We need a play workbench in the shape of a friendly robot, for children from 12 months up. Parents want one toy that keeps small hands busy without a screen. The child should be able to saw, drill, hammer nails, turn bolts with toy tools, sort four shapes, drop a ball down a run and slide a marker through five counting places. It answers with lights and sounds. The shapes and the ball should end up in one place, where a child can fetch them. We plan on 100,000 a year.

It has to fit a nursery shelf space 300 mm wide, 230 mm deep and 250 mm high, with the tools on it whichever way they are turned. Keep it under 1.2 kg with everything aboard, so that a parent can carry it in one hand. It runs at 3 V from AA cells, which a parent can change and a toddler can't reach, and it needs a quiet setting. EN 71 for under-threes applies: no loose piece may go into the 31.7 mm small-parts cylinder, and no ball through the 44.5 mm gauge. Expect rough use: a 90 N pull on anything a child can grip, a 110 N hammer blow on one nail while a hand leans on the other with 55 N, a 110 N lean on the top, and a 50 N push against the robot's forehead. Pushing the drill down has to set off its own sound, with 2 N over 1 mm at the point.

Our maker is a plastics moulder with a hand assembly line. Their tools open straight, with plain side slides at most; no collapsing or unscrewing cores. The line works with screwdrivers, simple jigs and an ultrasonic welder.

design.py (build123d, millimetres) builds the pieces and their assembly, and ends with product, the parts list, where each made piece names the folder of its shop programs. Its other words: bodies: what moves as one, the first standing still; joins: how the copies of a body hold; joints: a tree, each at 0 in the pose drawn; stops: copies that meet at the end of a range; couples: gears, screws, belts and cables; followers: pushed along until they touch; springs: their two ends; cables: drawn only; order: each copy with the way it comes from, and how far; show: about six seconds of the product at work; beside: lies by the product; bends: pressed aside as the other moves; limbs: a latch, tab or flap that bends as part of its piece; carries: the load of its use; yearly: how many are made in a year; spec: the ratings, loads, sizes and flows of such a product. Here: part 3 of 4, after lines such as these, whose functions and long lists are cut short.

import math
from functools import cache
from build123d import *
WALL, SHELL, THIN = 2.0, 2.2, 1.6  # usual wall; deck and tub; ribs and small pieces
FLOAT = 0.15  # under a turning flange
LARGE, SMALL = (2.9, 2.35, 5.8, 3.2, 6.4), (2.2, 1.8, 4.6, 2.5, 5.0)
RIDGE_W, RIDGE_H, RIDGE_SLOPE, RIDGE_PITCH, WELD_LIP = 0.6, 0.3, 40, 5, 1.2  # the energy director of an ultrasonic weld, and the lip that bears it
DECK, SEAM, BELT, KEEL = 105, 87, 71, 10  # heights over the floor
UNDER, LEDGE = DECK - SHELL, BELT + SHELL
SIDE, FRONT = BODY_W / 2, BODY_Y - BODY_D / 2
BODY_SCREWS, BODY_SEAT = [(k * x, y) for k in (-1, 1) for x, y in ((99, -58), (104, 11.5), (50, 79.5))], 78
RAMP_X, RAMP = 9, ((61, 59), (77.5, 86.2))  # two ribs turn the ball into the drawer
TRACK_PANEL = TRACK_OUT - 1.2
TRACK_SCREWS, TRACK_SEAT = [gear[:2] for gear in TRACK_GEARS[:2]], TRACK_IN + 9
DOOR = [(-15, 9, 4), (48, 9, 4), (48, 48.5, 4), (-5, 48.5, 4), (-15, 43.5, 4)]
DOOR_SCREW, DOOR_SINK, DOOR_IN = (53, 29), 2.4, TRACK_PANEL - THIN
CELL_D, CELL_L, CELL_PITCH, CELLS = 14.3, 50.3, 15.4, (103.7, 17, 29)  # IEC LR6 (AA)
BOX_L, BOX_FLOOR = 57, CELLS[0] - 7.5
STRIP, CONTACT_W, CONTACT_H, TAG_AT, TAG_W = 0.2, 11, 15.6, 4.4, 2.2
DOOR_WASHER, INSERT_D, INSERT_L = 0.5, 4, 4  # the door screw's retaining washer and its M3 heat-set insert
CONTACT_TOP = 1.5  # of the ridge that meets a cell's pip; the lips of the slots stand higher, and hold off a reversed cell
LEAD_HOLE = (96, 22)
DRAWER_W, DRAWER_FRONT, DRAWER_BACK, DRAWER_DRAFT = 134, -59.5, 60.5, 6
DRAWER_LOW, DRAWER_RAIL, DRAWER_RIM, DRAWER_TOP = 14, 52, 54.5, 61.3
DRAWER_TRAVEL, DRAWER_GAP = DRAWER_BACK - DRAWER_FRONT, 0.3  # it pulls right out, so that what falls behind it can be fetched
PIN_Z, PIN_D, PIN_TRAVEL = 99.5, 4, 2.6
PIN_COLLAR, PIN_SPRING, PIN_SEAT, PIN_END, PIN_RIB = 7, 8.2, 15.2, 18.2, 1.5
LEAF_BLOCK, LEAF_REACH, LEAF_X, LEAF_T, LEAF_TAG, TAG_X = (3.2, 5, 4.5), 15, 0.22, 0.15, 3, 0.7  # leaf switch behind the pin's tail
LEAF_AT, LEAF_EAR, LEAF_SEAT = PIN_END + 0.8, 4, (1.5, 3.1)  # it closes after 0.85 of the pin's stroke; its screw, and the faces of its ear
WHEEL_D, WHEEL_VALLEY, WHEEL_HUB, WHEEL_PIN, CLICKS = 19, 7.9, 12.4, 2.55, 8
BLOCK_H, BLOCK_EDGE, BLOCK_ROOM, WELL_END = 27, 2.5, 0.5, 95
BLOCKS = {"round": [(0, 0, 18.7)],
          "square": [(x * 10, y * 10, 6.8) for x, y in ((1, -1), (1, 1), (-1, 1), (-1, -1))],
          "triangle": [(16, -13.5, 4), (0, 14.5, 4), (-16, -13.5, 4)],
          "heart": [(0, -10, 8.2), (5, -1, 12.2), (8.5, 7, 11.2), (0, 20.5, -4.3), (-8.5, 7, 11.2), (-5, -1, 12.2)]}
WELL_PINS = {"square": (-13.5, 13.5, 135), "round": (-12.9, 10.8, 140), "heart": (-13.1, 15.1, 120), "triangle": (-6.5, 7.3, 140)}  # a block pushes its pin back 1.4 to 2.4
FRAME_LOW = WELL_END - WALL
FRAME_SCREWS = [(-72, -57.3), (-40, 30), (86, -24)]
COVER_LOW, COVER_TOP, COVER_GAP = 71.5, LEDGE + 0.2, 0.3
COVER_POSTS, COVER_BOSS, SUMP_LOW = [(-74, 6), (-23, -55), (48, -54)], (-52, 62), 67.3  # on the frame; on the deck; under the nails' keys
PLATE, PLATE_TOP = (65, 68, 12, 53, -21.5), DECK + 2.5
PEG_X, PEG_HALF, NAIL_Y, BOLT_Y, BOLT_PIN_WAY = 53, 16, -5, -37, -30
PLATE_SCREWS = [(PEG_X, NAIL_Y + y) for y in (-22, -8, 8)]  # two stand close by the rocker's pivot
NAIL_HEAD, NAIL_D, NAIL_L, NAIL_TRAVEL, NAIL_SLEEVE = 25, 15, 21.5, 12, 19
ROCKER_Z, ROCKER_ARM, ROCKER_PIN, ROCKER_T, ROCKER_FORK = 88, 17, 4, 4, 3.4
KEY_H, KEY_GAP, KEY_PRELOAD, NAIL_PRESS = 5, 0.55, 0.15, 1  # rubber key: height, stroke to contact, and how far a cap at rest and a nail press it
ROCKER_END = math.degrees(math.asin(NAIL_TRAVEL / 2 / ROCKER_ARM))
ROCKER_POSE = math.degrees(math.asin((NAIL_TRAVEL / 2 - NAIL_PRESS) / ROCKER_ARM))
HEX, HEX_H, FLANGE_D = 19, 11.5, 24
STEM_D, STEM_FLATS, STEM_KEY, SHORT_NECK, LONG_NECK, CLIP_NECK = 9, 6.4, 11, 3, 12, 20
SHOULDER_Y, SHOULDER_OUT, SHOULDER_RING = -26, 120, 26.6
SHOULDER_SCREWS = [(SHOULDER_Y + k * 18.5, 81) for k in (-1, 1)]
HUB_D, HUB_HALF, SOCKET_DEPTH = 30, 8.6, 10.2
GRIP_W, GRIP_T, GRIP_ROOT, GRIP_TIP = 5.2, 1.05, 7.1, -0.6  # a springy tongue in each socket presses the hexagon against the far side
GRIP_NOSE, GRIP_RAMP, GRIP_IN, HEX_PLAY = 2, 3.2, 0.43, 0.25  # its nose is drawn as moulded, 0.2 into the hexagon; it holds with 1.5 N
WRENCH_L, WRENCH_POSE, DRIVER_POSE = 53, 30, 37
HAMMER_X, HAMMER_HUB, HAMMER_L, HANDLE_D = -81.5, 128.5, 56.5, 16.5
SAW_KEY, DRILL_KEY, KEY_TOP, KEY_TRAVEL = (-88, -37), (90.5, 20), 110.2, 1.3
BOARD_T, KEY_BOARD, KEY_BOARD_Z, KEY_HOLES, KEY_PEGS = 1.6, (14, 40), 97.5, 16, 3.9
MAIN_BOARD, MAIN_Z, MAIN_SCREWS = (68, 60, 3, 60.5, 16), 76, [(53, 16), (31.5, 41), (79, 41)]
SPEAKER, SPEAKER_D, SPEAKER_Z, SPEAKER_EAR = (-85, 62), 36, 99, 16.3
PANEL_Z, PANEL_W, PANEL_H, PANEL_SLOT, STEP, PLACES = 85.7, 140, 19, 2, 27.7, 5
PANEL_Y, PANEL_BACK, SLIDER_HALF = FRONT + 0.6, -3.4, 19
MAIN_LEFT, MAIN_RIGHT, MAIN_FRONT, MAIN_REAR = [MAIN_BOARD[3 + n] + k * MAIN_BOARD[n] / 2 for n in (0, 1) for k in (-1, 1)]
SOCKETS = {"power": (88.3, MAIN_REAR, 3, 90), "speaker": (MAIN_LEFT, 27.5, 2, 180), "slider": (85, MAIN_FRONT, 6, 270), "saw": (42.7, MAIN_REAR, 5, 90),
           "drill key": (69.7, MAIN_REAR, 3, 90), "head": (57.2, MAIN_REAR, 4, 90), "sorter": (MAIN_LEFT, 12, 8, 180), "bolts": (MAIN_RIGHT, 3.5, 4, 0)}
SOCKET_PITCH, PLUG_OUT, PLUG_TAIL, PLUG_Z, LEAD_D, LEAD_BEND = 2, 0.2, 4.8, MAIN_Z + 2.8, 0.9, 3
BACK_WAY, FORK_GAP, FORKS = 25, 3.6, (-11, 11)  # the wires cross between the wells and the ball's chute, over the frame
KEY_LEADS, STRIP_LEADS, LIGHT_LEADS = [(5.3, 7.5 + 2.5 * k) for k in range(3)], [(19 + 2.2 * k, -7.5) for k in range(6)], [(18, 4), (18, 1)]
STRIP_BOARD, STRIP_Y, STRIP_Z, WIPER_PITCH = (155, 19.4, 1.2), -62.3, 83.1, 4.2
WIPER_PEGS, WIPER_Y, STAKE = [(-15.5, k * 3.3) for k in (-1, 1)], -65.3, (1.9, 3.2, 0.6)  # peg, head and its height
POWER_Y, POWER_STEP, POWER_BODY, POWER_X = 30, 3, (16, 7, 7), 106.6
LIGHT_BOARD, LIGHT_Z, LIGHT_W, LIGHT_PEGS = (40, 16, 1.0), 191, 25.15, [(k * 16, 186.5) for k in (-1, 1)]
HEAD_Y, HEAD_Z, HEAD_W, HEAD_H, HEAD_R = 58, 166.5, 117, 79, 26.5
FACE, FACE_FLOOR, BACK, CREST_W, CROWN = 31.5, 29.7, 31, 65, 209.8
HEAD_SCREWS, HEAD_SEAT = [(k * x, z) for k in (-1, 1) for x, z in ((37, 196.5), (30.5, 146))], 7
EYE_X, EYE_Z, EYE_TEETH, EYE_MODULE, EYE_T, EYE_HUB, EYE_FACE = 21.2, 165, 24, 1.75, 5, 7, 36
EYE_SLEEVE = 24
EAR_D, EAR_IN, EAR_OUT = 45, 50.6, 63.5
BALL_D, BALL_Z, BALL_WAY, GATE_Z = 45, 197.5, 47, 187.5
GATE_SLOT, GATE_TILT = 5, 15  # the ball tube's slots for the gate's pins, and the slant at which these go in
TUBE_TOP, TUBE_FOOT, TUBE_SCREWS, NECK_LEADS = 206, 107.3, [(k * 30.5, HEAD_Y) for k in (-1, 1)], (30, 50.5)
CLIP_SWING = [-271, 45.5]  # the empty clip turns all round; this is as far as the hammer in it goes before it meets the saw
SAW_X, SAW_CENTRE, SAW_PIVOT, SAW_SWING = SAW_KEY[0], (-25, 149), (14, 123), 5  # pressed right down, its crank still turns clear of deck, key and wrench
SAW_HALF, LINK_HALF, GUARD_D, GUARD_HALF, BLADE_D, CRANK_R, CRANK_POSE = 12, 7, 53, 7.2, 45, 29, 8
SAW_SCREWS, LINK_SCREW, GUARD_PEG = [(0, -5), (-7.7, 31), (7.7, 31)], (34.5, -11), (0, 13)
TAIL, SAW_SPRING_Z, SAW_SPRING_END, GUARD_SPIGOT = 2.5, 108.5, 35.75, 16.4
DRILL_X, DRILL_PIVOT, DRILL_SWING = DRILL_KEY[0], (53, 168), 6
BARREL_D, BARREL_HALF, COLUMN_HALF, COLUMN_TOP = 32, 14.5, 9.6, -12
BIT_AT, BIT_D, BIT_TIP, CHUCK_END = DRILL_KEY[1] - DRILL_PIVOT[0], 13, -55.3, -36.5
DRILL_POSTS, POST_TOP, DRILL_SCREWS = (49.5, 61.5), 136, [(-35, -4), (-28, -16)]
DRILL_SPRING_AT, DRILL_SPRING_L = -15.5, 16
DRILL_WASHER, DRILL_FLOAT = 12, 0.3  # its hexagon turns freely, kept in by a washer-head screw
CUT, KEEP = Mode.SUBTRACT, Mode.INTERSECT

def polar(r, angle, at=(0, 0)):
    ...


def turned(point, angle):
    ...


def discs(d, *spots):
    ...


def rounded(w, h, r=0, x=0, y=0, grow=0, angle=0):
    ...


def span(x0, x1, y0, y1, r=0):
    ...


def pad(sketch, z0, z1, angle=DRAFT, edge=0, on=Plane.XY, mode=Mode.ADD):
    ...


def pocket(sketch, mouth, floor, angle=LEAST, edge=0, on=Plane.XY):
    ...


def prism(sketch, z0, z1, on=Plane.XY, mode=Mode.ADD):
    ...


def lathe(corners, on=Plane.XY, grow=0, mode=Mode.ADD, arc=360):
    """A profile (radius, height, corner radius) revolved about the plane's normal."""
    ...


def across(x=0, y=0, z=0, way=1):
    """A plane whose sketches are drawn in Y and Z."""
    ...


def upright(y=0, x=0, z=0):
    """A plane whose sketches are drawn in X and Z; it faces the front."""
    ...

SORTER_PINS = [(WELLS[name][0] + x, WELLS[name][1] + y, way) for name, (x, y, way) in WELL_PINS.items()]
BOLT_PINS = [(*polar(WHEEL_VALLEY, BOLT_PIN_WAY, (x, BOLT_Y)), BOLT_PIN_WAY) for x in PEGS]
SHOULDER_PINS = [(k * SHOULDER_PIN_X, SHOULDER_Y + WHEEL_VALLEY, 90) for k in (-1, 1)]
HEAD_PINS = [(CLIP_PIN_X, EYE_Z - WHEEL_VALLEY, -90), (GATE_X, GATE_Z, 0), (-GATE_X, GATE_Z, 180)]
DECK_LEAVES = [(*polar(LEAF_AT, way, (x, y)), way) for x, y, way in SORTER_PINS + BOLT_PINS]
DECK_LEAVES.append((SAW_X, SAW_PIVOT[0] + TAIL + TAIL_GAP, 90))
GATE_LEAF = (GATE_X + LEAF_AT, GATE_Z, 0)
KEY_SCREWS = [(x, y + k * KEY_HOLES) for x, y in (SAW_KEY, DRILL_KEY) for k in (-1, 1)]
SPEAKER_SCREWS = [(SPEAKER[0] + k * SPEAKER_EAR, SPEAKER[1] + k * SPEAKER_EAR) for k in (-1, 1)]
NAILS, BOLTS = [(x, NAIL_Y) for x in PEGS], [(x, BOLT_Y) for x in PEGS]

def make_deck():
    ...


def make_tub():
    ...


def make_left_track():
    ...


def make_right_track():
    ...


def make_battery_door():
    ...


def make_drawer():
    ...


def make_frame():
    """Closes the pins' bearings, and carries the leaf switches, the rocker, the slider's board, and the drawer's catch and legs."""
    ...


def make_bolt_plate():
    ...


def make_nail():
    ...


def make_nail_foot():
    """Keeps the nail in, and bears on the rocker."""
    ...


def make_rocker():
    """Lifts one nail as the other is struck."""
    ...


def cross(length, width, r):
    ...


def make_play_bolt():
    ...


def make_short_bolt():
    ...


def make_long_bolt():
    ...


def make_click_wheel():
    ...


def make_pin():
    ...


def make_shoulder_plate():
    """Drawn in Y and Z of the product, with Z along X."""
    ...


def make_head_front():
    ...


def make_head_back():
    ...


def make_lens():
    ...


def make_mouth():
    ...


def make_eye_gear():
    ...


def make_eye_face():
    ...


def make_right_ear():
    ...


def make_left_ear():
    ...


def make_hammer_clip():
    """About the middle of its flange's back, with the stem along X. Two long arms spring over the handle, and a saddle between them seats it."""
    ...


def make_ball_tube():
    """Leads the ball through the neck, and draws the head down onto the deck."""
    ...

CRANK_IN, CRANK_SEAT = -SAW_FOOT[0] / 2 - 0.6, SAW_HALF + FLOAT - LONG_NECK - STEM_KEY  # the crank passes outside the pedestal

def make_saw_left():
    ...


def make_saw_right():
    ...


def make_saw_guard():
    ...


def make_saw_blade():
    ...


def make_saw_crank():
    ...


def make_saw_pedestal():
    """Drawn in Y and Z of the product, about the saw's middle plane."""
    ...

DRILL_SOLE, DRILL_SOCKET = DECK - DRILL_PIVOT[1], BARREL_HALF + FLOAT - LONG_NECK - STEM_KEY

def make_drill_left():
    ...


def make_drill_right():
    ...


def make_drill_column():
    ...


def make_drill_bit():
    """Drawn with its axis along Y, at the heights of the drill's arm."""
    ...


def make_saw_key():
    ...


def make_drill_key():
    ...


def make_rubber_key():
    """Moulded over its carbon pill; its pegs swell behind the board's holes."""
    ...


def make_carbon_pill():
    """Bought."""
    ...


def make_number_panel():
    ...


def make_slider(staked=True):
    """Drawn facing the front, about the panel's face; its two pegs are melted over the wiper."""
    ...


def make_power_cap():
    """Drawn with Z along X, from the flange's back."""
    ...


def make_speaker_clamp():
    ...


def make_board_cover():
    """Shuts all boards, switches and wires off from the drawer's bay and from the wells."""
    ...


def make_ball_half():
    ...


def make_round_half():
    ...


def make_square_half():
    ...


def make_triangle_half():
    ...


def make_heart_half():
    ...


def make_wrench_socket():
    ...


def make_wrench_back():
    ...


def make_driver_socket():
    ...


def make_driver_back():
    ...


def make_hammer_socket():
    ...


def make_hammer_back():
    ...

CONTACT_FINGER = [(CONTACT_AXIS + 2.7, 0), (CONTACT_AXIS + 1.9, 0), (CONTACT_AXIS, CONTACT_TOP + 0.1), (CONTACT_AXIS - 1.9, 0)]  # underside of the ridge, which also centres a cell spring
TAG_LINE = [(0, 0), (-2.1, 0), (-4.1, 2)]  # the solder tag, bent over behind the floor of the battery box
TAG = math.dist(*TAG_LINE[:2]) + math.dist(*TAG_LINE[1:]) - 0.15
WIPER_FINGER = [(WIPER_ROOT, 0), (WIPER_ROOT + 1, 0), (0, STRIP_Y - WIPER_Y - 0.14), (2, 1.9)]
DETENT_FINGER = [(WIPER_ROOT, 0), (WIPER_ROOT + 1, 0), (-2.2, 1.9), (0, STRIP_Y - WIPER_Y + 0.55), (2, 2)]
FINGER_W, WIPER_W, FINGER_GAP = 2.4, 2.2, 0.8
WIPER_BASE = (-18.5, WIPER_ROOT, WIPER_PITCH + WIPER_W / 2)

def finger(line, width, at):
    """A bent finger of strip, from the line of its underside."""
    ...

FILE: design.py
def cell_plate(poles, bent=True):
    with BuildPart() as plate:
        half = max(poles) + CONTACT_W / 2
        prism(span(0, CONTACT_H, -half, half), 0, STRIP)
        for y in poles:
            prism(span(0, CONTACT_FINGER[0][0], y - FINGER_W / 2 - FINGER_GAP, y + FINGER_W / 2 + FINGER_GAP), 0, STRIP, mode=CUT)
            finger(CONTACT_FINGER, FINGER_W, y)
            finger(TAG_LINE if bent else [(0, 0), (-TAG, 0)], TAG_W, y + TAG_AT)
    return plate.part


@cache
def make_cell_contact():
    return cell_plate([0])


@cache
def make_cell_bridge():
    return cell_plate([-CELL_PITCH / 2, CELL_PITCH / 2])


@cache
def make_wiper():
    x0, x1, half = WIPER_BASE
    with BuildPart() as wiper:
        prism(span(x0, x1, -half, half) - discs(2, *WIPER_PEGS), 0, STRIP)
        for k in (-1, 0, 1):
            finger(WIPER_FINGER if k else DETENT_FINGER, WIPER_W, k * WIPER_PITCH)
    return wiper.part


# Coil springs: wire, outside diameter, active coils, free length, fitted length
PIN_COIL = (0.4, 4.8, 5, 8.5, PIN_SEAT - PIN_SPRING)
GATE_COIL = (0.5, 4.8, 4, 8.5, PIN_SEAT - PIN_SPRING)  # the ball goes through at about 7 N
CELL_COIL = (0.5, 6, 3, 9.5, BOX_L - CONTACT_TOP - CELL_L - STRIP)  # 4 to 6 N on cells of 49.2 to 50.5, within the 7 mm flat of their minus end
SAW_COIL = (0.6, 6.4, 10, 24.5, SAW_SPRING_END - SAW_PIVOT[0] - TAIL)
DRILL_COIL = (0.6, 6.4, 10, 23, DRILL_SPRING_L)


def coil(wire, outer, coils, free, fitted):
    with BuildPart() as spring:
        prism(discs(outer) - discs(outer - 2 * wire), 0, fitted)
    return spring.part


@cache
def make_pin_spring():
    return coil(*PIN_COIL)


@cache
def make_gate_spring():
    return coil(*GATE_COIL)


@cache
def make_cell_spring():
    return coil(*CELL_COIL)


@cache
def make_saw_spring():
    return coil(*SAW_COIL)


@cache
def make_drill_spring():
    return coil(*DRILL_COIL)


def about(spots, centre):
    return [(x - centre[0], y - centre[1]) for x, y in spots]


# Holes of each board: (diameter, spots about the board's middle)
KEY_BOARD_HOLES = [(2.4, [(0, k * KEY_HOLES) for k in (-1, 1)]), (1.4, [(k * KEY_PEGS, 0) for k in (-1, 1)])]
MAIN_BOARD_HOLES = [(3.2, about(MAIN_SCREWS, MAIN_BOARD[3:])), (1.4, about([(x, y + k * KEY_PEGS) for x, y in NAILS for k in (-1, 1)], MAIN_BOARD[3:]))]
STRIP_BOARD_HOLES = [(3.2, [((k - 2) * STEP, PANEL_Z - STRIP_Z) for k in range(PLACES)])]
LIGHT_BOARD_HOLES = [(2, about(LIGHT_PEGS, (0, LIGHT_Z)))]


def board(w, h, thickness, holes):
    with BuildPart() as bare:
        prism(rounded(w, h, 1), 0, thickness)
        for d, spots in holes:
            prism(discs(d, *spots), 0, thickness, mode=CUT)
    return bare.part


@cache
def make_main_board():
    return board(*MAIN_BOARD[:2], BOARD_T, MAIN_BOARD_HOLES)


@cache
def make_key_board():
    return board(*KEY_BOARD, BOARD_T, KEY_BOARD_HOLES)


@cache
def make_slider_board():
    return board(*STRIP_BOARD, STRIP_BOARD_HOLES)


@cache
def make_light_board():
    return board(*LIGHT_BOARD, LIGHT_BOARD_HOLES)


# ---------------------------------------------------------------- bought parts
@cache
def make_screw(d, length, head, high, point=True, washer=0):
    tip = [(0.1 * d, -length), (d / 2, 0.8 * d - length)] if point else [(0.38 * d, -length), (d / 2, 0.36 - length)]
    collar = [(washer / 2, 0), (washer / 2, 0.7), (head / 2, 0.7)] if washer else [(head / 2, 0)]
    with BuildPart() as screw:
        lathe([(0, -length), *tip, (d / 2, 0), *collar, (head / 2, 0.55 * high), (0.32 * head, high), (0, high)])
        pocket(cross(0.55 * head, 0.12 * head, 0), high, 0.45 * high, 0)
    return screw.part


@cache
def make_insert():
    with BuildPart() as insert:
        prism(discs(INSERT_D) - discs(3), 0, -INSERT_L)
    return insert.part


@cache
def make_retaining_washer():
    with BuildPart() as washer:
        prism(discs(7) - discs(3), 0, DOOR_WASHER)  # its bore of 2.6 grips the thread, and is drawn as the screw leaves it
    return washer.part


@cache
def make_pivot_pin():
    with BuildPart() as pin:
        Cylinder(1.5, 22, align=(Align.CENTER, Align.CENTER, Align.MIN))  # the knurl of 3.25 at its right end bites 0.3 into the pedestal, and is drawn plain
        chamfer(pin.edges().filter_by(GeomType.CIRCLE), 0.3)
    return pin.part


@cache
def make_cell():
    with BuildPart() as cell:
        prism(discs(CELL_D), 0, CELL_L - 1.2)
        chamfer(cell.edges().filter_by(GeomType.CIRCLE), 0.4)
        prism(discs(5.1), CELL_L - 1.2, CELL_L)
    return cell.part


@cache
def make_speaker():
    with BuildPart() as speaker:
        prism(discs(SPEAKER_D), 0, UNDER - 1 - SPEAKER_Z)
        pocket(discs(SPEAKER_D - 4), UNDER - 1 - SPEAKER_Z, 0.8, 70)
        pad(discs(17), 0, -3.2, 0, 0.6)
        prism(span(-4, 4, -12.6, -9.2), 0, -0.8)
    return speaker.part


@cache
def make_leaf_switch():
    with BuildPart() as switch:
        prism(rounded(*LEAF_BLOCK[:2]), 0, -LEAF_BLOCK[2])
        prism(span(0, LEAF_EAR, -2.1, 2.1) + discs(4.2, (LEAF_EAR, 0)) - discs(SMALL[3], (LEAF_EAR, 0)), -LEAF_SEAT[0], -LEAF_SEAT[1])
        for x, length in ((-LEAF_X, LEAF_REACH + 1.5), (LEAF_X, LEAF_REACH - 1.3)):
            prism(rounded(LEAF_T, 3, 0, x), 0, length)
            prism(rounded(LEAF_T, 2, 0, math.copysign(TAG_X, x)), -LEAF_BLOCK[2], -LEAF_BLOCK[2] - LEAF_TAG)
    return switch.part


@cache
def make_switch_body():
    with BuildPart() as body:
        prism(rounded(*POWER_BODY[:2]), 0, -POWER_BODY[2])
        prism(rounded(3 + 2 * POWER_STEP, 3.2), 0, -2, mode=CUT)
        prism(Sketch([rounded(1, 0.4, 0, 2.6 * k).face() for k in (-1.5, -0.5, 0.5, 1.5)]), -POWER_BODY[2], -POWER_BODY[2] - 3)
    return body.part


@cache
def make_switch_lever():
    with BuildPart() as lever:
        prism(rounded(3, 3), -1.95, 4.8)
    return lever.part


# ---------------------------------------------------------------- places
def aim(at, way):
    """A place whose Z points that way."""
    return Plane(at, z_dir=way).location


def below(spots, z):
    return [aim((x, y, z), (0, 0, -1)) for x, y in spots]


def name(piece, *numbers):
    return [f"{piece}-{n}" for n in numbers]


X, Y, Z = (1, 0, 0), (0, 1, 0), (0, 0, 1)
LEFT, FORWARD, DOWN = (-1, 0, 0), (0, -1, 0), (0, 0, -1)
FLIP = Rot(Y=180)

UNMELTED = Pos(Z=RIDGE_H)  # welded pieces are drawn as they meet under the horn, which then melts their ridges down and shuts the seam
SIDEWAYS, HEAD = across().location, upright(HEAD_Y).location
SAW, DRILL = across(SAW_X, *SAW_CENTRE).location, across(DRILL_X, *DRILL_PIVOT).location
CRANK = SAW * Rot(Z=CRANK_POSE)
WRENCH = across(-SIDE - FLOAT - 1.6 - HUB_HALF, SHOULDER_Y, SEAM).location * Rot(Z=180 - WRENCH_POSE) * Pos(0, HEX_PLAY / 2)
DRIVER = across(SHOULDER_OUT + FLOAT + 1.6 + HUB_HALF, SHOULDER_Y, SEAM).location * Rot(Z=180 - DRIVER_POSE) * Pos(*turned((0, HEX_PLAY / 2), DRIVER_POSE - WRENCH_POSE))
HAMMER = across(HAMMER_X, HEAD_Y, HAMMER_HUB).location * Rot(Z=90)
SLIDER_X = -2 * STEP
NAIL_HEIGHTS = (PLATE_TOP + NAIL_PRESS, PLATE_TOP + NAIL_TRAVEL - NAIL_PRESS)
EYES = [HEAD * Pos(k * EYE_X, EYE_Z, FACE_FLOOR + 0.3) * Rot(Z=(k + 1) * 90 / EYE_TEETH) for k in (-1, 1)]
BLOCK_PLACES = {"round": Pos(-164, 31, BLOCK_H / 2), "square": Pos(60, -103, sum(BLOCKS["square"][1][1:])) * Rot(Z=-4) * Rot(X=90),
                "triangle": Pos(-22, 12, DRAWER_LOW + 1.8 + BLOCK_H / 2), "heart": Pos(22, -22, DRAWER_LOW + 1.8 + BLOCK_H / 2)}

# Everything that clicks: the flange's place and the journal's length
CLICKERS = {"left bolt": (Pos(*BOLTS[0], DECK + FLOAT) * Rot(Z=BOLT_PIN_WAY), SHORT_NECK),
            "right bolt": (Pos(*BOLTS[1], DECK + FLOAT) * Rot(Z=BOLT_PIN_WAY), SHORT_NECK),
            "left shoulder": (across(-SIDE - FLOAT, SHOULDER_Y, SEAM, -1).location * Rot(Z=90), SHORT_NECK),
            "right shoulder": (across(SHOULDER_OUT + FLOAT, SHOULDER_Y, SEAM).location * Rot(Z=90), LONG_NECK),
            "clip": (across(-EAR_OUT - FLOAT, HEAD_Y, EYE_Z, -1).location, CLIP_NECK)}
WHEELS = [place * Pos(Z=-neck) for place, neck in CLICKERS.values()]

# The sprung pins: tip and way of retreat
GATE_PINS = ("right gate pin", "left gate pin")
PINS = {**{f"{well} pin": (Vector(x, y, PIN_Z), Vector(polar(1, way))) for well, (x, y, way) in zip(WELL_PINS, SORTER_PINS)},
        **{f"{hand} bolt pin": (Vector(x, y, PIN_Z), Vector(polar(1, way))) for hand, (x, y, way) in zip(("left", "right"), BOLT_PINS)},
        **{f"{hand} shoulder pin": (Vector(x, y, SEAM), Vector(Y)) for hand, (x, y, _) in zip(("left", "right"), SHOULDER_PINS)},
        **{pin: (Vector(x, HEAD_Y, z), Vector(polar(1, way)[0], 0, polar(1, way)[1]))
           for pin, (x, z, way) in zip(("clip pin", *GATE_PINS), HEAD_PINS)}}
SPRING_PLACES = [aim(tip + way * PIN_SPRING, way) for tip, way in PINS.values()]
LEAVES = [Pos(x, y, PIN_Z - LEAF_REACH) * Rot(Z=way) for x, y, way in DECK_LEAVES]
LEAVES.append(HEAD * Pos(*GATE_LEAF[:2], LEAF_REACH) * Rot(X=180))
RUBBER_KEYS = [Pos(*spot, KEY_BOARD_Z) for spot in (SAW_KEY, DRILL_KEY)] + [Pos(*spot, MAIN_Z) * Rot(Z=90) for spot in NAILS]
CELL_ROWS = [(k, CELLS[2] + k * CELL_PITCH / 2) for k in (-1, 1)]  # the lower cell has its minus to the front, the upper one to the back

# The screws of 2.9 x 9.5, by what they hold
SCREWS = {"body": below(BODY_SCREWS, BODY_SEAT - WALL),
          "left track": [aim((-TRACK_SEAT - WALL, y, z), LEFT) for y, z in TRACK_SCREWS],
          "right track": [aim((TRACK_SEAT + WALL, y, z), X) for y, z in TRACK_SCREWS],
          "frame": below(FRAME_SCREWS + PLATE_SCREWS, FRAME_LOW),
          "cover": below(COVER_POSTS, COVER_LOW),
          "pedestal": below([(SAW_X + x, y) for x, y in SAW_SCREWS], DECK - SHORT_NECK + 0.4),
          "column": below([(DRILL_X, y) for y in DRILL_POSTS], POST_TOP - WALL),
          "tube": below(TUBE_SCREWS, UNDER),
          "head": [aim((x, HEAD_Y - HEAD_SEAT + WALL, z), Y) for x, z in HEAD_SCREWS],
          "shoulder plate": [aim((SIDE - SHELL + 0.07, y, z), LEFT) for y, z in SHOULDER_SCREWS],
          **{part: [wheel * Pos(Z=-STEM_KEY - THIN) * FLIP] for part, wheel in zip(CLICKERS, WHEELS)},
          **{f"{hand} nail": below([spot], z - 1.3) for hand, spot, z in zip(("left", "right"), NAILS, NAIL_HEIGHTS)},
          "crank": [SAW * Pos(Z=CRANK_SEAT - WALL) * FLIP],
          "drill": [DRILL * Pos(*spot, -3.5) * FLIP for spot in DRILL_SCREWS]}
# The screws of 2.2 x 6.5: key boards, speaker, leaf switches
SMALL_SCREWS = [*below(KEY_SCREWS, KEY_BOARD_Z - BOARD_T), *below(SPEAKER_SCREWS, SPEAKER_Z - WALL),
                *[leaf * Pos(LEAF_EAR, 0, -LEAF_SEAT[1]) * FLIP for leaf in LEAVES[:-1]], LEAVES[-1] * Pos(LEAF_EAR, 0, -LEAF_SEAT[0])]


def screws(*groups):
    owners = [group for group, places in SCREWS.items() for _ in places]
    return [f"Screw-{n}" for n, owner in enumerate(owners, 1) if owner in groups]


if __name__ == "__main__":
    contact_y = CELLS[1] - BOX_L / 2
    assembly = Compound(children=[
        Pos() * make_tub(),  # Tub-1
        Pos() * make_deck(),  # Deck-1
        SIDEWAYS * make_left_track(),  # Left track-1
        SIDEWAYS * make_right_track(),  # Right track-1
        SIDEWAYS * make_battery_door(),  # Battery door-1
        Pos() * make_drawer(),  # Drawer-1
        Pos() * make_frame(),  # Frame-1
        Pos() * make_bolt_plate(),  # Bolt plate-1
        Pos(*NAILS[0], NAIL_HEIGHTS[0]) * make_nail(),  # Lime nail-1
        Pos(*NAILS[1], NAIL_HEIGHTS[1]) * make_nail(),  # Purple nail-1
        *[Pos(*spot, z - NAIL_L) * make_nail_foot() for spot, z in zip(NAILS, NAIL_HEIGHTS)],  # Nail foot
        upright(NAIL_Y, PEG_X, ROCKER_Z).location * Rot(Z=ROCKER_POSE) * make_rocker(),  # Rocker-1
        CLICKERS["left bolt"][0] * make_play_bolt(),  # Turquoise bolt-1
        CLICKERS["right bolt"][0] * make_play_bolt(),  # Orange bolt-1
        CLICKERS["left shoulder"][0] * make_short_bolt(),  # Short bolt-1
        CLICKERS["right shoulder"][0] * make_long_bolt(),  # Long bolt-1
        CRANK * Pos(Z=SAW_HALF + FLOAT) * make_long_bolt(),  # Long bolt-2
        DRILL * Pos(Z=BARREL_HALF + FLOAT) * make_long_bolt(),  # Long bolt-3
        *[place * make_click_wheel() for place in WHEELS],  # Click wheel
        *[aim(tip, way) * make_pin() for tip, way in PINS.values()],  # Pin
        *[place * make_pin_spring() for place in SPRING_PLACES[:-2]],  # Pin spring
        *[place * make_gate_spring() for place in SPRING_PLACES[-2:]],  # Gate spring
        SIDEWAYS * make_shoulder_plate(),  # Shoulder plate-1
        HEAD * make_head_front(),  # Head front-1
        HEAD * make_head_back(),  # Head back-1
        HEAD * make_lens(),  # Lens-1
        HEAD * Pos(Z=FACE_FLOOR - WALL) * UNMELTED.inverse() * make_mouth(),  # Mouth-1
        *[place * make_eye_gear() for place in EYES],  # Eye gear
        *[place * Pos(Z=EYE_T - 1.2) * UNMELTED * make_eye_face() for place in EYES],  # Eye face
        across(EAR_IN, HEAD_Y, EYE_Z).location * make_right_ear(),  # Right ear-1
        across(-EAR_IN, HEAD_Y, EYE_Z, -1).location * make_left_ear(),  # Left ear-1
        Pos(-EAR_OUT - FLOAT, HEAD_Y, EYE_Z) * make_hammer_clip(),  # Hammer clip-1
        Pos(0, HEAD_Y) * make_ball_tube(),  # Ball tube-1
        SAW * make_saw_left(),  # Saw left-1
        SAW * make_saw_right(),  # Saw right-1
        *[SAW * turn * make_saw_guard() for turn in (FLIP, Pos())],  # Saw guard
        CRANK * make_saw_blade(),  # Saw blade-1
        CRANK * make_saw_crank(),  # Saw crank-1
        Pos(SAW_X) * make_saw_pedestal(),  # Saw pedestal-1
        aim((SAW_X - 11, *SAW_PIVOT), X) * make_pivot_pin(),  # Pivot pin-1
        aim((SAW_X, SAW_PIVOT[0] + TAIL, SAW_SPRING_Z), Y) * make_saw_spring(),  # Saw spring-1
        DRILL * make_drill_left(),  # Drill left-1
        DRILL * make_drill_right(),  # Drill right-1
        DRILL * make_drill_column(),  # Drill column-1
        DRILL * Pos(BIT_AT) * Rot(Y=90) * make_drill_bit(),  # Drill bit-1
        Pos(DRILL_X, DRILL_PIVOT[0] + DRILL_SPRING_AT, DRILL_PIVOT[1] + COLUMN_TOP) * make_drill_spring(),  # Drill spring-1
        Pos(*SAW_KEY) * make_saw_key(),  # Saw key-1
        Pos(*DRILL_KEY) * make_drill_key(),  # Drill key-1
        *[place * make_rubber_key() for place in RUBBER_KEYS],  # Rubber key
        *[place * make_carbon_pill() for place in RUBBER_KEYS],  # Carbon pill
        upright(PANEL_Y, 0, PANEL_Z).location * make_number_panel(),  # Number panel-1
        upright(PANEL_Y, SLIDER_X, PANEL_Z).location * make_slider(),  # Slider-1
        Plane((SLIDER_X, WIPER_Y, PANEL_Z), X, Y).location * make_wiper(),  # Wiper-1
        across(POWER_X + 0.2, POWER_Y, SEAM).location * make_power_cap(),  # Power cap-1
        across(POWER_X, POWER_Y, SEAM).location * make_switch_body(),  # Switch body-1
        across(POWER_X, POWER_Y, SEAM).location * make_switch_lever(),  # Switch lever-1
        Pos(*SPEAKER, SPEAKER_Z) * Rot(Z=45) * make_speaker(),  # Speaker-1
        Pos(*SPEAKER, SPEAKER_Z) * make_speaker_clamp(),  # Speaker clamp-1
        *[place * make_leaf_switch() for place in LEAVES],  # Leaf switch
        Pos(*MAIN_BOARD[3:], MAIN_Z - BOARD_T) * make_main_board(),  # Main board-1
        Pos() * make_board_cover(),  # Board cover-1
        *[Pos(*spot, KEY_BOARD_Z - BOARD_T) * make_key_board() for spot in (SAW_KEY, DRILL_KEY)],  # Key board
        upright(STRIP_Y + STRIP_BOARD[2], 0, STRIP_Z).location * make_slider_board(),  # Slider board-1
        HEAD * Pos(0, LIGHT_Z, LIGHT_W) * make_light_board(),  # Light board-1
        *[Plane((BOX_FLOOR, contact_y, z), X, Y).location * make_cell_contact() for _, z in CELL_ROWS],  # Cell contact
        Plane((BOX_FLOOR, contact_y + BOX_L, CELLS[2]), X, FORWARD).location * make_cell_bridge(),  # Cell bridge-1
        *[aim((CELLS[0], CELLS[1] + k * (BOX_L / 2 - STRIP), z), (0, -k, 0)) * make_cell_spring() for k, z in CELL_ROWS],  # Cell spring
        *[aim((CELLS[0], CELLS[1] + k * (CELL_L + CONTACT_TOP - BOX_L / 2), z), (0, -k, 0)) * make_cell() for k, z in CELL_ROWS],  # Cell
        *[Pos(0, HEAD_Y, BALL_Z) * turn * make_ball_half() for turn in (FLIP, UNMELTED)],  # Ball half
        *[BLOCK_PLACES["round"] * turn * make_round_half() for turn in (FLIP, UNMELTED)],  # Round half
        *[BLOCK_PLACES["square"] * turn * make_square_half() for turn in (FLIP, UNMELTED)],  # Square half
        *[BLOCK_PLACES["triangle"] * turn * make_triangle_half() for turn in (FLIP, UNMELTED)],  # Triangle half
        *[BLOCK_PLACES["heart"] * turn * make_heart_half() for turn in (FLIP, UNMELTED)],  # Heart half
        WRENCH * make_wrench_socket(),  # Wrench socket-1
        WRENCH * UNMELTED.inverse() * make_wrench_back(),  # Wrench back-1
        DRIVER * make_driver_socket(),  # Driver socket-1
        DRIVER * UNMELTED * make_driver_back(),  # Driver back-1
        HAMMER * make_hammer_socket(),  # Hammer socket-1
        HAMMER * UNMELTED.inverse() * make_hammer_back(),  # Hammer back-1
        *[place * make_screw(2.9, 9.5, 5.5, 2.4) for places in SCREWS.values() for place in places],  # Screw
        *[place * make_screw(2.2, 6.5, 4.2, 1.8) for place in SMALL_SCREWS],  # Small screw
        *[place * make_screw(2.9, 13, 5.5, 2.4) for place in below(MAIN_SCREWS + [COVER_BOSS], COVER_LOW)],  # Long screw
        SAW * Pos(*LINK_SCREW, -4.5) * FLIP * make_screw(2.2, 9.5, 4.2, 1.8),  # Saw screw-1
        *[place * Pos(Z=EYE_SLEEVE - FACE_FLOOR - 0.6) * FLIP * make_screw(2.9, 8, 5.5, 2.6, washer=9) for place in EYES],  # Eye screw
        DRILL * Pos(Z=DRILL_SOCKET) * FLIP * make_screw(2.9, 8, 5.5, 2.6, washer=DRILL_WASHER),  # Drill screw-1
        across(TRACK_PANEL - DOOR_SINK, *DOOR_SCREW).location * make_screw(3, 6, 5.6, 2.4, False),  # Door screw-1
        across(DOOR_IN - DOOR_SINK - DOOR_WASHER, *DOOR_SCREW).location * make_retaining_washer(),  # Door washer-1
        across(DOOR_IN - DOOR_SINK - DOOR_WASHER, *DOOR_SCREW).location * make_insert(),  # Door insert-1
    ])


# ---------------------------------------------------------------- product
YELLOW, TEAL, LIME, GREY, RED = "#fbd72a plastic", "#4cc3c0 plastic", "#c6d828 plastic", "#cfd0d3 plastic", "#e8394a plastic"
BLUE, ORANGE, PURPLE, WHITE = "#5aa2e0 plastic", "#f5821f plastic", "#a24bb0 plastic", "#f6f6f6 plastic"
ABS_PIECES = {TEAL: ["Tub", "Head front", "Head back", "Ball tube", "Board cover"],
              YELLOW: ["Deck", "Frame", "Triangle half"],
              LIME: ["Drawer", "Right ear", "Left ear", "Saw crank", "Driver socket", "Driver back"],
              GREY: ["Left track", "Right track", "Battery door", "Bolt plate", "Shoulder plate", "Short bolt", "Long bolt", "Eye gear", "Saw blade", "Drill bit"],
              RED: ["Drill left", "Drill right", "Drill column", "Mouth", "Power cap", "Ball half", "Square half", "Wrench socket", "Wrench back"],
              BLUE: ["Saw left", "Saw right", "Saw pedestal", "Heart half"],
              ORANGE: ["Hammer socket", "Hammer back"],
              PURPLE: ["Round half"],
              WHITE: ["Nail foot", "Click wheel", "Eye face", "Lens", "Number panel", "Speaker clamp"]}  # the lens is milky and lets the lamps' light through


def made(piece, material, finish, folder=None, **more):
    return {piece: {"folder": folder or piece.lower().replace(" ", "_"), "material": material, "finish": finish, **more}}


PIECES = {
    **{piece: made(piece, "ABS", finish)[piece] for finish, pieces in ABS_PIECES.items() for piece in pieces},
    **made("Lime nail", "ABS", LIME, "nail"), **made("Purple nail", "ABS", PURPLE, "nail"),
    **made("Turquoise bolt", "ABS", TEAL, "play_bolt"), **made("Orange bolt", "ABS", ORANGE, "play_bolt"),
    **made("Slider", "ABS", RED, set=True), **made("Saw guard", "PC", "clear"),
    **made("Saw key", "PC", "#d8202c plastic"), **made("Drill key", "PC", "#d8202c plastic"),  # both are clear red over their lamps
    **made("Hammer clip", "PP", GREY), **made("Pin", "acetal (POM)", GREY), **made("Rocker", "acetal (POM)", WHITE), **made("Rubber key", "silicone", "grey rubber"),
    **{piece: made(piece, "spring steel", "steel")[piece] for piece in ("Pin spring", "Gate spring", "Saw spring", "Drill spring")},
    **made("Cell contact", "spring steel", "nickel", set=True), **made("Cell bridge", "spring steel", "nickel", set=True),
    **made("Cell spring", "spring steel", "nickel"),
    **made("Wiper", "phosphor bronze", "bronze", flexible=True),
    **made("Main board", "FR4", "green"), **made("Key board", "FR4", "green"), **made("Slider board", "FR4", "green"), **made("Light board", "FR4", "green"),
    "Screw": {"bought": "TAPPING 2.9x9.5"}, "Long screw": {"bought": "TAPPING 2.9x13"},
    "Small screw": {"bought": "TAPPING 2.2x6.5"}, "Saw screw": {"bought": "TAPPING 2.2x9.5"},
    **{piece: {"bought": bought, "material": "steel", "finish": "zinc steel", "grams": grams,
               "threads": [{"male": True, "d": 2.9, "pitch": -1.3, "from": [0, 0, 0], "to": [0, 0, -8]}]}
       for piece, bought, grams in (("Eye screw", "washer-head tapping screw 2.9 x 8", 0.9), ("Drill screw", "large washer-head tapping screw 2.9 x 8", 1.2))},
    "Carbon pill": {"bought": "conductive carbon rubber pill 3 x 0.6, under 100 ohm", "material": "silicone", "finish": "black rubber", "grams": 0.005},
    "Door screw": {"bought": "ISO7045 M3x6"}, "Door insert": {"bought": "INSERT M3x4"}, "Cell": {"bought": "CELL AA"},
    "Door washer": {"bought": "nylon retaining washer for M3, 7 x 0.5", "material": "PA6", "finish": "white plastic", "grams": 0.02},
    "Pivot pin": {"bought": "steel pin 3 x 22, knurled at one end", "material": "steel", "finish": "steel", "grams": 1.2},
    "Speaker": {"bought": "speaker 36 mm 8 ohm 0.5 W", "finish": "black plastic", "grams": 7},
    "Leaf switch": {"bought": "leaf switch with screw ear, normally open, 12 V 0.1 A", "material": "phosphor bronze", "finish": "bronze", "grams": 0.3,
                    "flexible": True},  # only its two leaves are bronze and bend; its block is nylon
    "Switch body": {"bought": "slide switch, 3 places, 30 V 0.5 A", "finish": "steel", "grams": 1.4},
    "Switch lever": {"bought": "slide switch, 3 places, 30 V 0.5 A", "finish": "black plastic", "grams": 0.1}}

PIN = {pin: n for n, pin in enumerate(PINS, 1)}
SPRING = {pin: f"Gate spring-{GATE_PINS.index(pin) + 1}" if pin in GATE_PINS else f"Pin spring-{n}" for pin, n in PIN.items()}
WHEEL = {part: f"Click wheel-{n}" for n, part in enumerate(CLICKERS, 1)}
CLICK_HEADS = dict(zip(CLICKERS, ("Turquoise bolt-1", "Orange bolt-1", "Short bolt-1", "Long bolt-1", "Hammer clip-1")))
TOOLS = {"wrench": ["Wrench socket-1", "Wrench back-1"], "screwdriver": ["Driver socket-1", "Driver back-1"], "hammer": ["Hammer socket-1", "Hammer back-1"]}
HALVES = {shape: name(f"{shape.title()} half", 1, 2) for shape in ("ball", *BLOCKS)}
RAMP_SLOPE = math.atan2(RAMP[1][1] - RAMP[0][1], RAMP[1][0] - RAMP[0][0])
BALL_FALL = BALL_Z - RAMP[0][1] - (HEAD_Y - RAMP[0][0]) * math.tan(RAMP_SLOPE) - math.sqrt(BALL_D ** 2 / 4 - (RAMP_X - 0.75) ** 2) / math.cos(RAMP_SLOPE)


def joint(moves, kind, at, axis, reach=None, on="bench", **more):
    return {"name": moves, "type": kind, "on": on, "moves": moves, "at": list(at), "axis": list(axis), **({"range": reach} if reach else {}), **more}


def stop(moves, at, *between):
    return {"joint": moves, "at": at, "between": list(between)}


def put(copies, way=None, travel=30, **more):
    return {"put": [copies] if isinstance(copies, str) else copies, **({"from": list(way), "travel": travel} if way else {}), **more}


def group(label, *steps):
    return {"group": label, "steps": list(steps)}


def laid_in(pin, way):
    """A spring is slipped over a pin's tail, and both are pressed in between the sloping ribs."""
    return [group(pin, put(f"Pin-{PIN[pin]}"), put(SPRING[pin], PINS[pin][1], 12)), put(f"@{pin}", way)]


def swung_in(pin):
    """A gate pin goes tip first through its slot in the ball tube; then its tail is pressed in between the sloping ribs."""
    tip, way = PINS[pin]
    swing = {"at": list(tip + way * PIN_D), "axis": list(Z), "angle": way.X * GATE_TILT}
    return [laid_in(pin, Y)[0], put(f"@{pin}", turn=swing, path=[list(way.rotate(Axis.Z, swing["angle"]) * 5), [0, 30, 0]])]


def clicked_in(part, way):
    """A click wheel pushes its pin back as it goes into its bearings."""
    return put(f"@{part}", way, aside={f"Pin-{PIN[part + ' pin']}": list(PINS[part + " pin"][1] * (WHEEL_D / 2 - WHEEL_VALLEY + 0.1))})


def rubber_key(n):
    return [group(f"rubber key {n}", put(f"Carbon pill-{n}"), put(f"Rubber key-{n}", Z, 10)), put(f"@rubber key {n}", Z, 10)]


def welded(label, halves, way):
    return group(label, put(halves[0]), put(halves[1], way, 15))


def tongue(tool, place, side, turn=0):
    """The part of a socket that bends."""
    frame = place * Rot(Z=turn)
    corners = [turned((k * (GRIP_W / 2 + 0.2), y), turn) for k in (-1, 1) for y in (HEX / 2 - GRIP_IN - 0.1, HEX / 2 + GRIP_T + 0.4)]
    corners = [(x, y, side * z) for x, y in corners for z in (GRIP_TIP - 0.2, GRIP_ROOT - 0.1)]
    return {"name": f"{tool} tongue", "of": TOOLS[tool][0], "box": [[end(c[k] for c in corners) for k in range(3)] for end in (min, max)],
            "at": list((frame * Pos(0, HEX / 2 + GRIP_T / 2, side * (GRIP_ROOT - 0.1))).position), "axis": list(Plane(frame).x_dir * side), "range": [0, 2.8]}


def pin_housing(pin):
    return "Head front-1" if "gate" in pin or "clip" in pin else "Deck-1"


# Every board, switch and wire goes into the upturned deck, where all plugs lie open; the tub, which has none, closes it
ORDER = [
    put("Tub-1"), put("Drawer-1", FORWARD, 140),
    # These two blocks reach the drawer last, pushed through their wells past the sprung pins; here they are laid in first
    *[step for shape in ("triangle", "heart") for step in (welded(shape, HALVES[shape], Z), put(f"@{shape}", Z, 90))],
    group("top",
          put("Deck-1"), put("Bolt plate-1", Z),
          group("saw",
                put("Saw left-1"), put("Saw guard-1", X), put("Saw blade-1", X), put("Saw guard-2", X), put("Saw right-1", X), put("Saw screw-1", LEFT),
                put("Long bolt-2", X), put("Saw crank-1", LEFT), put(screws("crank"), LEFT),
                put("Saw pedestal-1", DOWN), put("Pivot pin-1", X), put("Saw spring-1", DOWN)),
          put("@saw", Z), put(screws("pedestal"), DOWN),
          group("drill",
                put("Drill column-1"), put("Drill spring-1", Z), put("Drill left-1", LEFT), put("Drill bit-1", X), put("Drill right-1", X),
                put(screws("drill"), LEFT), put("Long bolt-3", X), put("Drill screw-1", LEFT)),
          put("@drill", Z, 40), put(screws("column"), DOWN, 45),
          group("head",
                put("Head front-1"), put("Lens-1", Y, 40), put("Mouth-1", Y, 40), put("Light board-1", Y, 40),
                put("Eye gear-1", FORWARD), put("Eye gear-2", FORWARD), put(name("Eye screw", 1, 2), Y, 40), put(name("Eye face", 1, 2), FORWARD),
                put("Leaf switch-8", Y), put("Small screw-14", Y), put("Right ear-1", Y), put("Ball tube-1", Y, 35),
                *[step for pin in GATE_PINS for step in swung_in(pin)], *laid_in("clip pin", Y),
                group("clip", put("Hammer clip-1"), put("Left ear-1", X, 35), put(WHEEL["clip"], X), put(screws("clip"), X)), clicked_in("clip", Y),
                put("Head back-1", Y, 40), put(screws("head"), Y, 45)),
          put("@head", Z), put(screws("tube"), DOWN),
          put(["Lime nail-1", "Purple nail-1"], Z), put(name("Nail foot", 1, 2), DOWN), put(screws("left nail", "right nail"), DOWN, 40),
          put(["Saw key-1", "Drill key-1"], DOWN),
          *[step for n in (1, 2) for step in (group(f"key board {n}", put(f"Key board-{n}"), *rubber_key(n)), put(f"@key board {n}", DOWN))],
          put(name("Small screw", 1, 2, 3, 4), DOWN),
          put("Speaker-1", DOWN), put("Speaker clamp-1", DOWN), put(name("Small screw", 5, 6), DOWN),
          *[step for pin in list(PINS)[:8] for step in laid_in(pin, DOWN)], put("Shoulder plate-1", X), put(screws("shoulder plate"), LEFT, 12),
          put(WHEEL["right shoulder"], path=[[-14, 0, 0], [0, 0, -30]]), put("Long bolt-1", X), put(screws("right shoulder"), LEFT, 12),
          put([WHEEL["left bolt"], WHEEL["right bolt"]], DOWN), put(["Turquoise bolt-1", "Orange bolt-1"], Z), put(screws("left bolt", "right bolt"), DOWN),
          put("Rocker-1", DOWN), put("Frame-1", DOWN, 50), put(screws("frame"), DOWN),
          put(name("Leaf switch", *range(1, 8)), DOWN), put(name("Small screw", *range(7, 14)), DOWN), put("Slider board-1", DOWN),
          group("numbers", put("Slider-1"), put("Wiper-1", Y, 10), put("Number panel-1", X, 140)), put("@numbers", DOWN),
          group("power", put(["Switch body-1", "Switch lever-1"]), put("Power cap-1", X, 10)), put("@power", DOWN),
          group("left shoulder", put("Short bolt-1"), put(WHEEL["left shoulder"], X), put(screws("left shoulder"), X)), clicked_in("left shoulder", DOWN),
          group("main board", put("Main board-1"), *rubber_key(3), *rubber_key(4)), put("@main board", DOWN),
          put("Board cover-1", DOWN, 60), put(name("Long screw", 1, 2, 3, 4), DOWN), put(screws("cover"), DOWN)),
    put("@top", Z, 50), put(screws("body"), DOWN),
    put("Left track-1", LEFT, 45), put(screws("left track"), LEFT, 45),
    group("battery box", put("Right track-1"), put("Door insert-1", X), put("Cell contact-2", X),
          group("minus contact", put("Cell contact-1"), put("Cell spring-1", Y, 10)), put("@minus contact", X),
          group("bridge", put("Cell bridge-1"), put("Cell spring-2", FORWARD, 10)), put("@bridge", X)),
    put("@battery box", X, 45), put(screws("right track"), X, 45), put(name("Cell", 1, 2), X), put("Door washer-1", X),
    put("Battery door-1", X, turn={"at": [TRACK_PANEL, DOOR[0][0], CELLS[2]], "axis": list(Z), "angle": -70}), put("Door screw-1", X),
    welded("wrench", TOOLS["wrench"], LEFT), put("@wrench", LEFT), welded("screwdriver", TOOLS["screwdriver"], X), put("@screwdriver", X),
    welded("hammer", TOOLS["hammer"], LEFT), put("@hammer", LEFT), welded("ball", HALVES["ball"], Z), put("@ball", Z, 40),
    welded("round", HALVES["round"], Z), put("@round", Z), welded("square", HALVES["square"], FORWARD), put("@square", Z, 10)]


def poles(socket):
    """Where the wires leave a plug on the main board."""
    x, y, count, way = SOCKETS[socket]
    return [Vector(*polar((k - (count - 1) / 2) * SOCKET_PITCH, way + 90, polar(PLUG_OUT, way, (x, y))), PLUG_Z) for k in range(count)]


def wire(colour, *corners):
    """A 28 AWG wire that runs straight from corner to corner, with round bends."""
    points = [Vector(c) for c in corners]
    ways = [(b - a).normalized() for a, b in zip(points, points[1:])]
    through = [(points[0], ways[0])]
    for corner, before, after in zip(points[1:], ways, ways[1:]):
        reach = LEAD_BEND * max(math.tan(math.radians(before.get_angle(after) / 2)), 0.3)
        through += [(corner - before * reach, before), (corner + after * reach, after)]
    through.append((points[-1], ways[-1]))
    return {"d": LEAD_D, "finish": f"{colour} plastic", "through": [["bench", list(at), list(way)] for at, way in through]}


def lead(n, start, corners, socket, pole, height=PLUG_Z):
    """The nth wire of a loom: from its terminal round the corners, down from that height behind its plug, and into it."""
    end = poles(socket)[pole]
    x, y = polar(PLUG_TAIL, SOCKETS[socket][3], (end.X, end.Y))
    colour = ["black", "red", "yellow", "white", "green", "blue"][n]
    return wire(colour, start, *corners, *[(x, y, z) for z in dict.fromkeys((height, PLUG_Z))], end)


def tags(n):
    return [(LEAVES[n] * Pos(k * TAG_X, 0, 0.5 - LEAF_BLOCK[2] - LEAF_TAG)).position for k in (-1, 1)]


def key_leads(spot):
    return [Vector(spot[0] + x, spot[1] + y, KEY_BOARD_Z - BOARD_T) for x, y in KEY_LEADS]


def lane(spots, z):
    return [(x, y, z) for x, y in spots]


def behind_wells(n, low):
    """The way of the nth of the fifteen wires that rise behind the frame, and cross in the deck's forks in three rows of five."""
    row, tier = n % 3 - 1, n // 3
    x, y = -29 - tier, 38 + row
    return [(x, y, low), *lane([(x, y), (FORKS[0] - 4, BACK_WAY + row), (FORKS[1] + 5 + tier, BACK_WAY + row)], PIN_Z - 2.3 + tier)]


def down_the_neck(dx, dy):
    x, y = NECK_LEADS[0] + dx, NECK_LEADS[1] + dy
    return [(x - 5, y - 9.5, 152), (x - 5, y - 9.5, 128), (x, y, 116), (x, y, 96), (x + 6, y + 4, 90)]

def cell_lead(side):
    """From a contact's tag round a loop of slack in the track, which lets the top be lifted off, and up through the tub."""
    tag = Vector(BOX_FLOOR + TAG_LINE[-1][0] + 0.3, CELLS[1] - BOX_L / 2 + TAG_LINE[-1][1] - 0.3, CELLS[2] + side * CELL_PITCH / 2 - TAG_AT)
    x, y = LEAD_HOLE[0], LEAD_HOLE[1] + 0.7 * side
    loop = tag.X - 6 + side
    return [tag, (loop, tag.Y, tag.Z), (loop, -40, 12 + side), (loop, -42, 26), (loop, -6, 42), (loop, y - 8, 50), (x, y, 54), (x, y, PLUG_Z)]


SWITCH_TAGS = [Vector(POWER_X - POWER_BODY[2] - 2.6, POWER_Y + 2.6 * k, SEAM) for k in (-0.5, 0.5, 1.5)]  # common, low, high
SPEAKER_TAGS = [(Pos(*SPEAKER, SPEAKER_Z) * Rot(Z=45) * Pos(2.5 * k, -11, -0.8)).position for k in (-1, 1)]
TAG_Z, OVER_BOARD = tags(0)[0].Z, SEAM + 3
SORTER_LANES = [[(-69, -3), (-69, 19), (-58, 29)], [(-27, -10), (-19.5, 10), (-30, 25)], [(-55, 36)], [(-28, 19.5), (-30, 27)]]  # between the cover's chutes
BOLT_LANES = [[(62, -42.5), (99.5, -42.5)], [(99.5, -46)]]

# Supply: 3 V from two AA cells, 0.4 A at its peak. Plus goes through the slide switch (off, low, high) to J1 of the main board, minus straight there.
# Behind a diode and a resettable fuse of 0.5 A, the speech chip drives the two key lamps (J4, J5) and, by a transistor, the 8 ohm speaker (J2).
# It reads the switch's high place through 47k, and switches a second rail, 3.3 V and 20 mA from a charge pump, for the blue forehead lamps (J6).
# The chip's inputs close to minus: slider (J3), saw and its key (J4), drill key (J5), ball (J6), sorter (J7), bolts (J8), and the nails' keys on the board itself.
# Every loom has its plug before it goes in. Only the two cell leads leave the top: their bare ends go down through the tub, and are soldered to the tags last.
CABLES = [
    wire("red", *cell_lead(1), SWITCH_TAGS[0] - Vector(7, 0, 0), SWITCH_TAGS[0]),
    lead(0, cell_lead(-1)[0], [*cell_lead(-1)[1:], (LEAD_HOLE[0] + 2, MAIN_REAR + PLUG_OUT + PLUG_TAIL, PLUG_Z)], "power", 0),
    *[lead(1, SWITCH_TAGS[k], [(poles("power")[k].X, SWITCH_TAGS[k].Y, SEAM)], "power", k, SEAM) for k in (1, 2)],
    *[lead(k, tag, [*lane(corners, TAG_Z + k), *behind_wells(2 * n + k, TAG_Z + k), (17 + n, BACK_WAY - k, OVER_BOARD)], "sorter", 6 - 2 * n + k, SEAM - 1)
      for n, corners in enumerate(SORTER_LANES) for k, tag in enumerate(tags(n))],
    *[lead(1 - k, tag, [(tag.X, tag.Y, OVER_BOARD + k), *behind_wells(8 + k, OVER_BOARD + k)], "speaker", k, SEAM) for k, tag in enumerate(SPEAKER_TAGS)],
    *[lead(k, tag, [*lane([(tag.X, tag.Y), (-81.5, 46), (-45, 44)], SEAM + k), *behind_wells(10 + k, SEAM + k), (poles("saw")[k].X, 33, PIN_Z)], "saw", k, OVER_BOARD)
      for k, tag in enumerate(key_leads(SAW_KEY))],
    *[lead(3 * k, tag, [*lane([(-82, 20), (-80, 45), (-45, 43)], TAG_Z + k), *behind_wells(13 + k, TAG_Z + k), (poles("saw")[3 + k].X, 33, PIN_Z)], "saw", 3 + k, OVER_BOARD)
      for k, tag in enumerate(tags(6))],
    *[lead(k, tag, lane([(tag.X, tag.Y), (poles("drill key")[k].X, tag.Y)], OVER_BOARD + k), "drill key", k, OVER_BOARD + k) for k, tag in enumerate(key_leads(DRILL_KEY))],
    *[lead(k, (x, STRIP_Y + STRIP_BOARD[2], STRIP_Z + z), [(x, STRIP_Y + 7, STRIP_Z + z), *lane([(36 + k, -34.5 - k), (poles("slider")[k].X, -34.5 - k)], PLUG_Z)], "slider", k)
      for k, (x, z) in enumerate(STRIP_LEADS)],
    *[lead(k, tag, lane(corners, TAG_Z - 2 * n + k), "bolts", 2 * n + k) for n, corners in enumerate(BOLT_LANES) for k, tag in enumerate(tags(4 + n))],
    *[lead(k, (x, HEAD_Y - LIGHT_W, LIGHT_Z + z), [(x, HEAD_Y - LIGHT_W + 4, LIGHT_Z + z), (22 + k, 39, 186), (22 + k, 39.5, 178), (30 + k, 40, 168), *down_the_neck(k - 0.5, -0.5)],
           "head", k, OVER_BOARD) for k, (x, z) in enumerate(LIGHT_LEADS)],
    *[lead(3 * k, tag, [tag - Vector(0, 0, 14), *down_the_neck(k - 0.5, 0.5)], "head", 2 + k, OVER_BOARD) for k, tag in enumerate(tags(7))]]

product = {
    "name": "Toddler robot activity workbench",
    "yearly": 100000,
    "pieces": PIECES,
    "bodies": {
        "bench": ["Tub-1"],
        "drawer": ["Drawer-1", *HALVES["triangle"], *HALVES["heart"]],
        "saw": ["Saw left-1", "Saw right-1", "Saw screw-1", *name("Saw guard", 1, 2)],
        "crank": ["Saw crank-1", "Saw blade-1", "Long bolt-2", *screws("crank")],
        "drill": ["Drill left-1", "Drill right-1", *screws("drill")], "drill bolt": ["Long bolt-3", "Drill screw-1"],
        "bit": ["Drill bit-1"], "saw key": ["Saw key-1"], "drill key": ["Drill key-1"], "rocker": ["Rocker-1"],
        "left nail": ["Lime nail-1", "Nail foot-1", *screws("left nail")],
        "right nail": ["Purple nail-1", "Nail foot-2", *screws("right nail")],
        **{part: [CLICK_HEADS[part], WHEEL[part], *screws(part), *(TOOLS["hammer"] if part == "clip" else [])] for part in CLICKERS},
        **{f"{hand} eye": [f"{piece}-{n}" for piece in ("Eye gear", "Eye face", "Eye screw")] for n, hand in enumerate(("left", "right"), 1)},
        "slider": ["Slider-1", "Wiper-1"], "power": ["Power cap-1", "Switch lever-1"], "ball": HALVES["ball"], "block": HALVES["square"],
        "wrench": TOOLS["wrench"], "screwdriver": TOOLS["screwdriver"],
        **{pin: [f"Pin-{n}"] for pin, n in PIN.items()}},
    "joins": [
        *[[*halves, "weld"] for halves in (*HALVES.values(), *TOOLS.values())],  # all welds are ultrasonic
        ["Lens-1", "Head front-1", "weld"], ["Mouth-1", "Head front-1", "weld"], *[[f"Eye face-{n}", f"Eye gear-{n}", "weld"] for n in (1, 2)],
        ["Hammer back-1", "Hammer clip-1", "snap"],  # the hammer is a loose tool: a child pulls it out of the clip, with whose body it is listed
        ["Slider-1", "Wiper-1", "stake"], ["Pivot pin-1", "Saw pedestal-1", "press"],
        ["Door insert-1", "Right track-1", "press"],  # pressed in hot: the ABS flows into its knurl
        *[[f"Rubber key-{n}", f"Key board-{n}" if n < 3 else "Main board-1", "press"] for n in range(1, 5)],
        *[[f"Rubber key-{n}", f"Carbon pill-{n}", "overmould"] for n in range(1, 5)],
        ["Cell spring-1", "Cell contact-1", "solder"], ["Cell spring-2", "Cell bridge-1", "solder"],
        *[[HALVES[shape][0], "Drawer-1", "rests"] for shape in ("triangle", "heart")]],
    "joints": [
        joint("saw", "hinge", (SAW_X, *SAW_PIVOT), X, [0, SAW_SWING]),
        joint("crank", "hinge", (SAW_X, *SAW_CENTRE), X, on="saw", holds_by="hand"),
        joint("drill", "hinge", (DRILL_X, *DRILL_PIVOT), X, [0, DRILL_SWING]),
        joint("drill bolt", "hinge", (DRILL_X, *DRILL_PIVOT), X, on="drill", holds_by="hand"),  # a tool spins it freely
        joint("bit", "hinge", (*DRILL_KEY, DRILL_PIVOT[1] + CHUCK_END), Z, on="drill", holds_by="hand"),  # nothing drives it: fingers twirl it
        *[joint(f"{tool} key", "slide", (*spot, DECK), DOWN, [0, KEY_TRAVEL]) for tool, spot in (("saw", SAW_KEY), ("drill", DRILL_KEY))],
        joint("rocker", "hinge", (PEG_X, NAIL_Y, ROCKER_Z), Y, [ROCKER_POSE - ROCKER_END, ROCKER_POSE + ROCKER_END], holds_by="hand"),
        joint("left nail", "slide", (*NAILS[0], DECK), Z, [-NAIL_PRESS, NAIL_TRAVEL - NAIL_PRESS]),
        joint("right nail", "slide", (*NAILS[1], DECK), Z, [NAIL_PRESS - NAIL_TRAVEL, NAIL_PRESS]),
        *[joint(part, "hinge", place.position, Plane(place).z_dir, CLIP_SWING if part == "clip" else None,
                holds_by=[f"Pin-{PIN[part + ' pin']}", WHEEL[part]]) for part, (place, _) in CLICKERS.items()],
        *[joint(f"{hand} eye", "hinge", place.position, Y) for hand, place in zip(("left", "right"), EYES)],
        joint("slider", "slide", (SLIDER_X, PANEL_Y, PANEL_Z), X, [0, (PLACES - 1) * STEP], holds_by=["Wiper-1", "Slider board-1"]),
        joint("power", "slide", (POWER_X, POWER_Y, SEAM), Y, [-POWER_STEP, POWER_STEP], holds_by=["Switch lever-1", "Switch body-1"]),
        joint("drawer", "slide", (0, DRAWER_FRONT, DRAWER_LOW), FORWARD, [0, DRAWER_TRAVEL], comes_out=True, holds_by=["Frame-1", "Drawer-1"]),
        joint("ball", "slide", (0, HEAD_Y, BALL_Z), Z, [-BALL_FALL, 120], loose=True),  # the slide ends on the ramp, down which the ball rolls on into the drawer
        joint("wrench", "slide", WRENCH.position, LEFT, [0, 20], "left shoulder", loose=True, holds_by=["wrench tongue", "Short bolt-1"]),
        joint("screwdriver", "slide", DRIVER.position, X, [0, 20], "right shoulder", loose=True, holds_by=["screwdriver tongue", "Long bolt-1"]),
        joint("block", "slide", BLOCK_PLACES["square"].position, X, [0, 45], loose=True),  # it lies free on the floor, and is pushed out of the drawer's way
        *[joint(pin, "slide", tip, way, [0, PIN_TRAVEL]) for pin, (tip, way) in PINS.items()]],
    "stops": [
        stop("saw", 0, "Saw right-1", "Saw pedestal-1"), stop("saw", SAW_SWING, "Saw right-1", "Saw pedestal-1"),
        stop("drill", 0, "Drill right-1", "Drill column-1"), stop("drill", DRILL_SWING, "Drill right-1", "Drill column-1"),
        *[s for n, tool in enumerate(("saw", "drill"), 1)
          for s in (stop(f"{tool} key", 0, f"{tool.title()} key-1", "Deck-1"), stop(f"{tool} key", KEY_TRAVEL, f"{tool.title()} key-1", f"Key board-{n}"))],
        stop("rocker", ROCKER_POSE - ROCKER_END, "Rocker-1", "Nail foot-2"), stop("rocker", ROCKER_POSE + ROCKER_END, "Rocker-1", "Nail foot-1"),
        stop("slider", 0, "Slider-1", "Tub-1"), stop("slider", (PLACES - 1) * STEP, "Slider-1", "Tub-1"),
        *[stop("power", k * POWER_STEP, "Switch lever-1", "Switch body-1") for k in (-1, 1)],
        stop("drawer", 0, "Drawer-1", "Tub-1"),
        stop("ball", -BALL_FALL, "Ball half-1", "Tub-1"),
        *[stop(pin, at, f"Pin-{n}", pin_housing(pin)) for pin, n in PIN.items() for at in (0, PIN_TRAVEL)]],
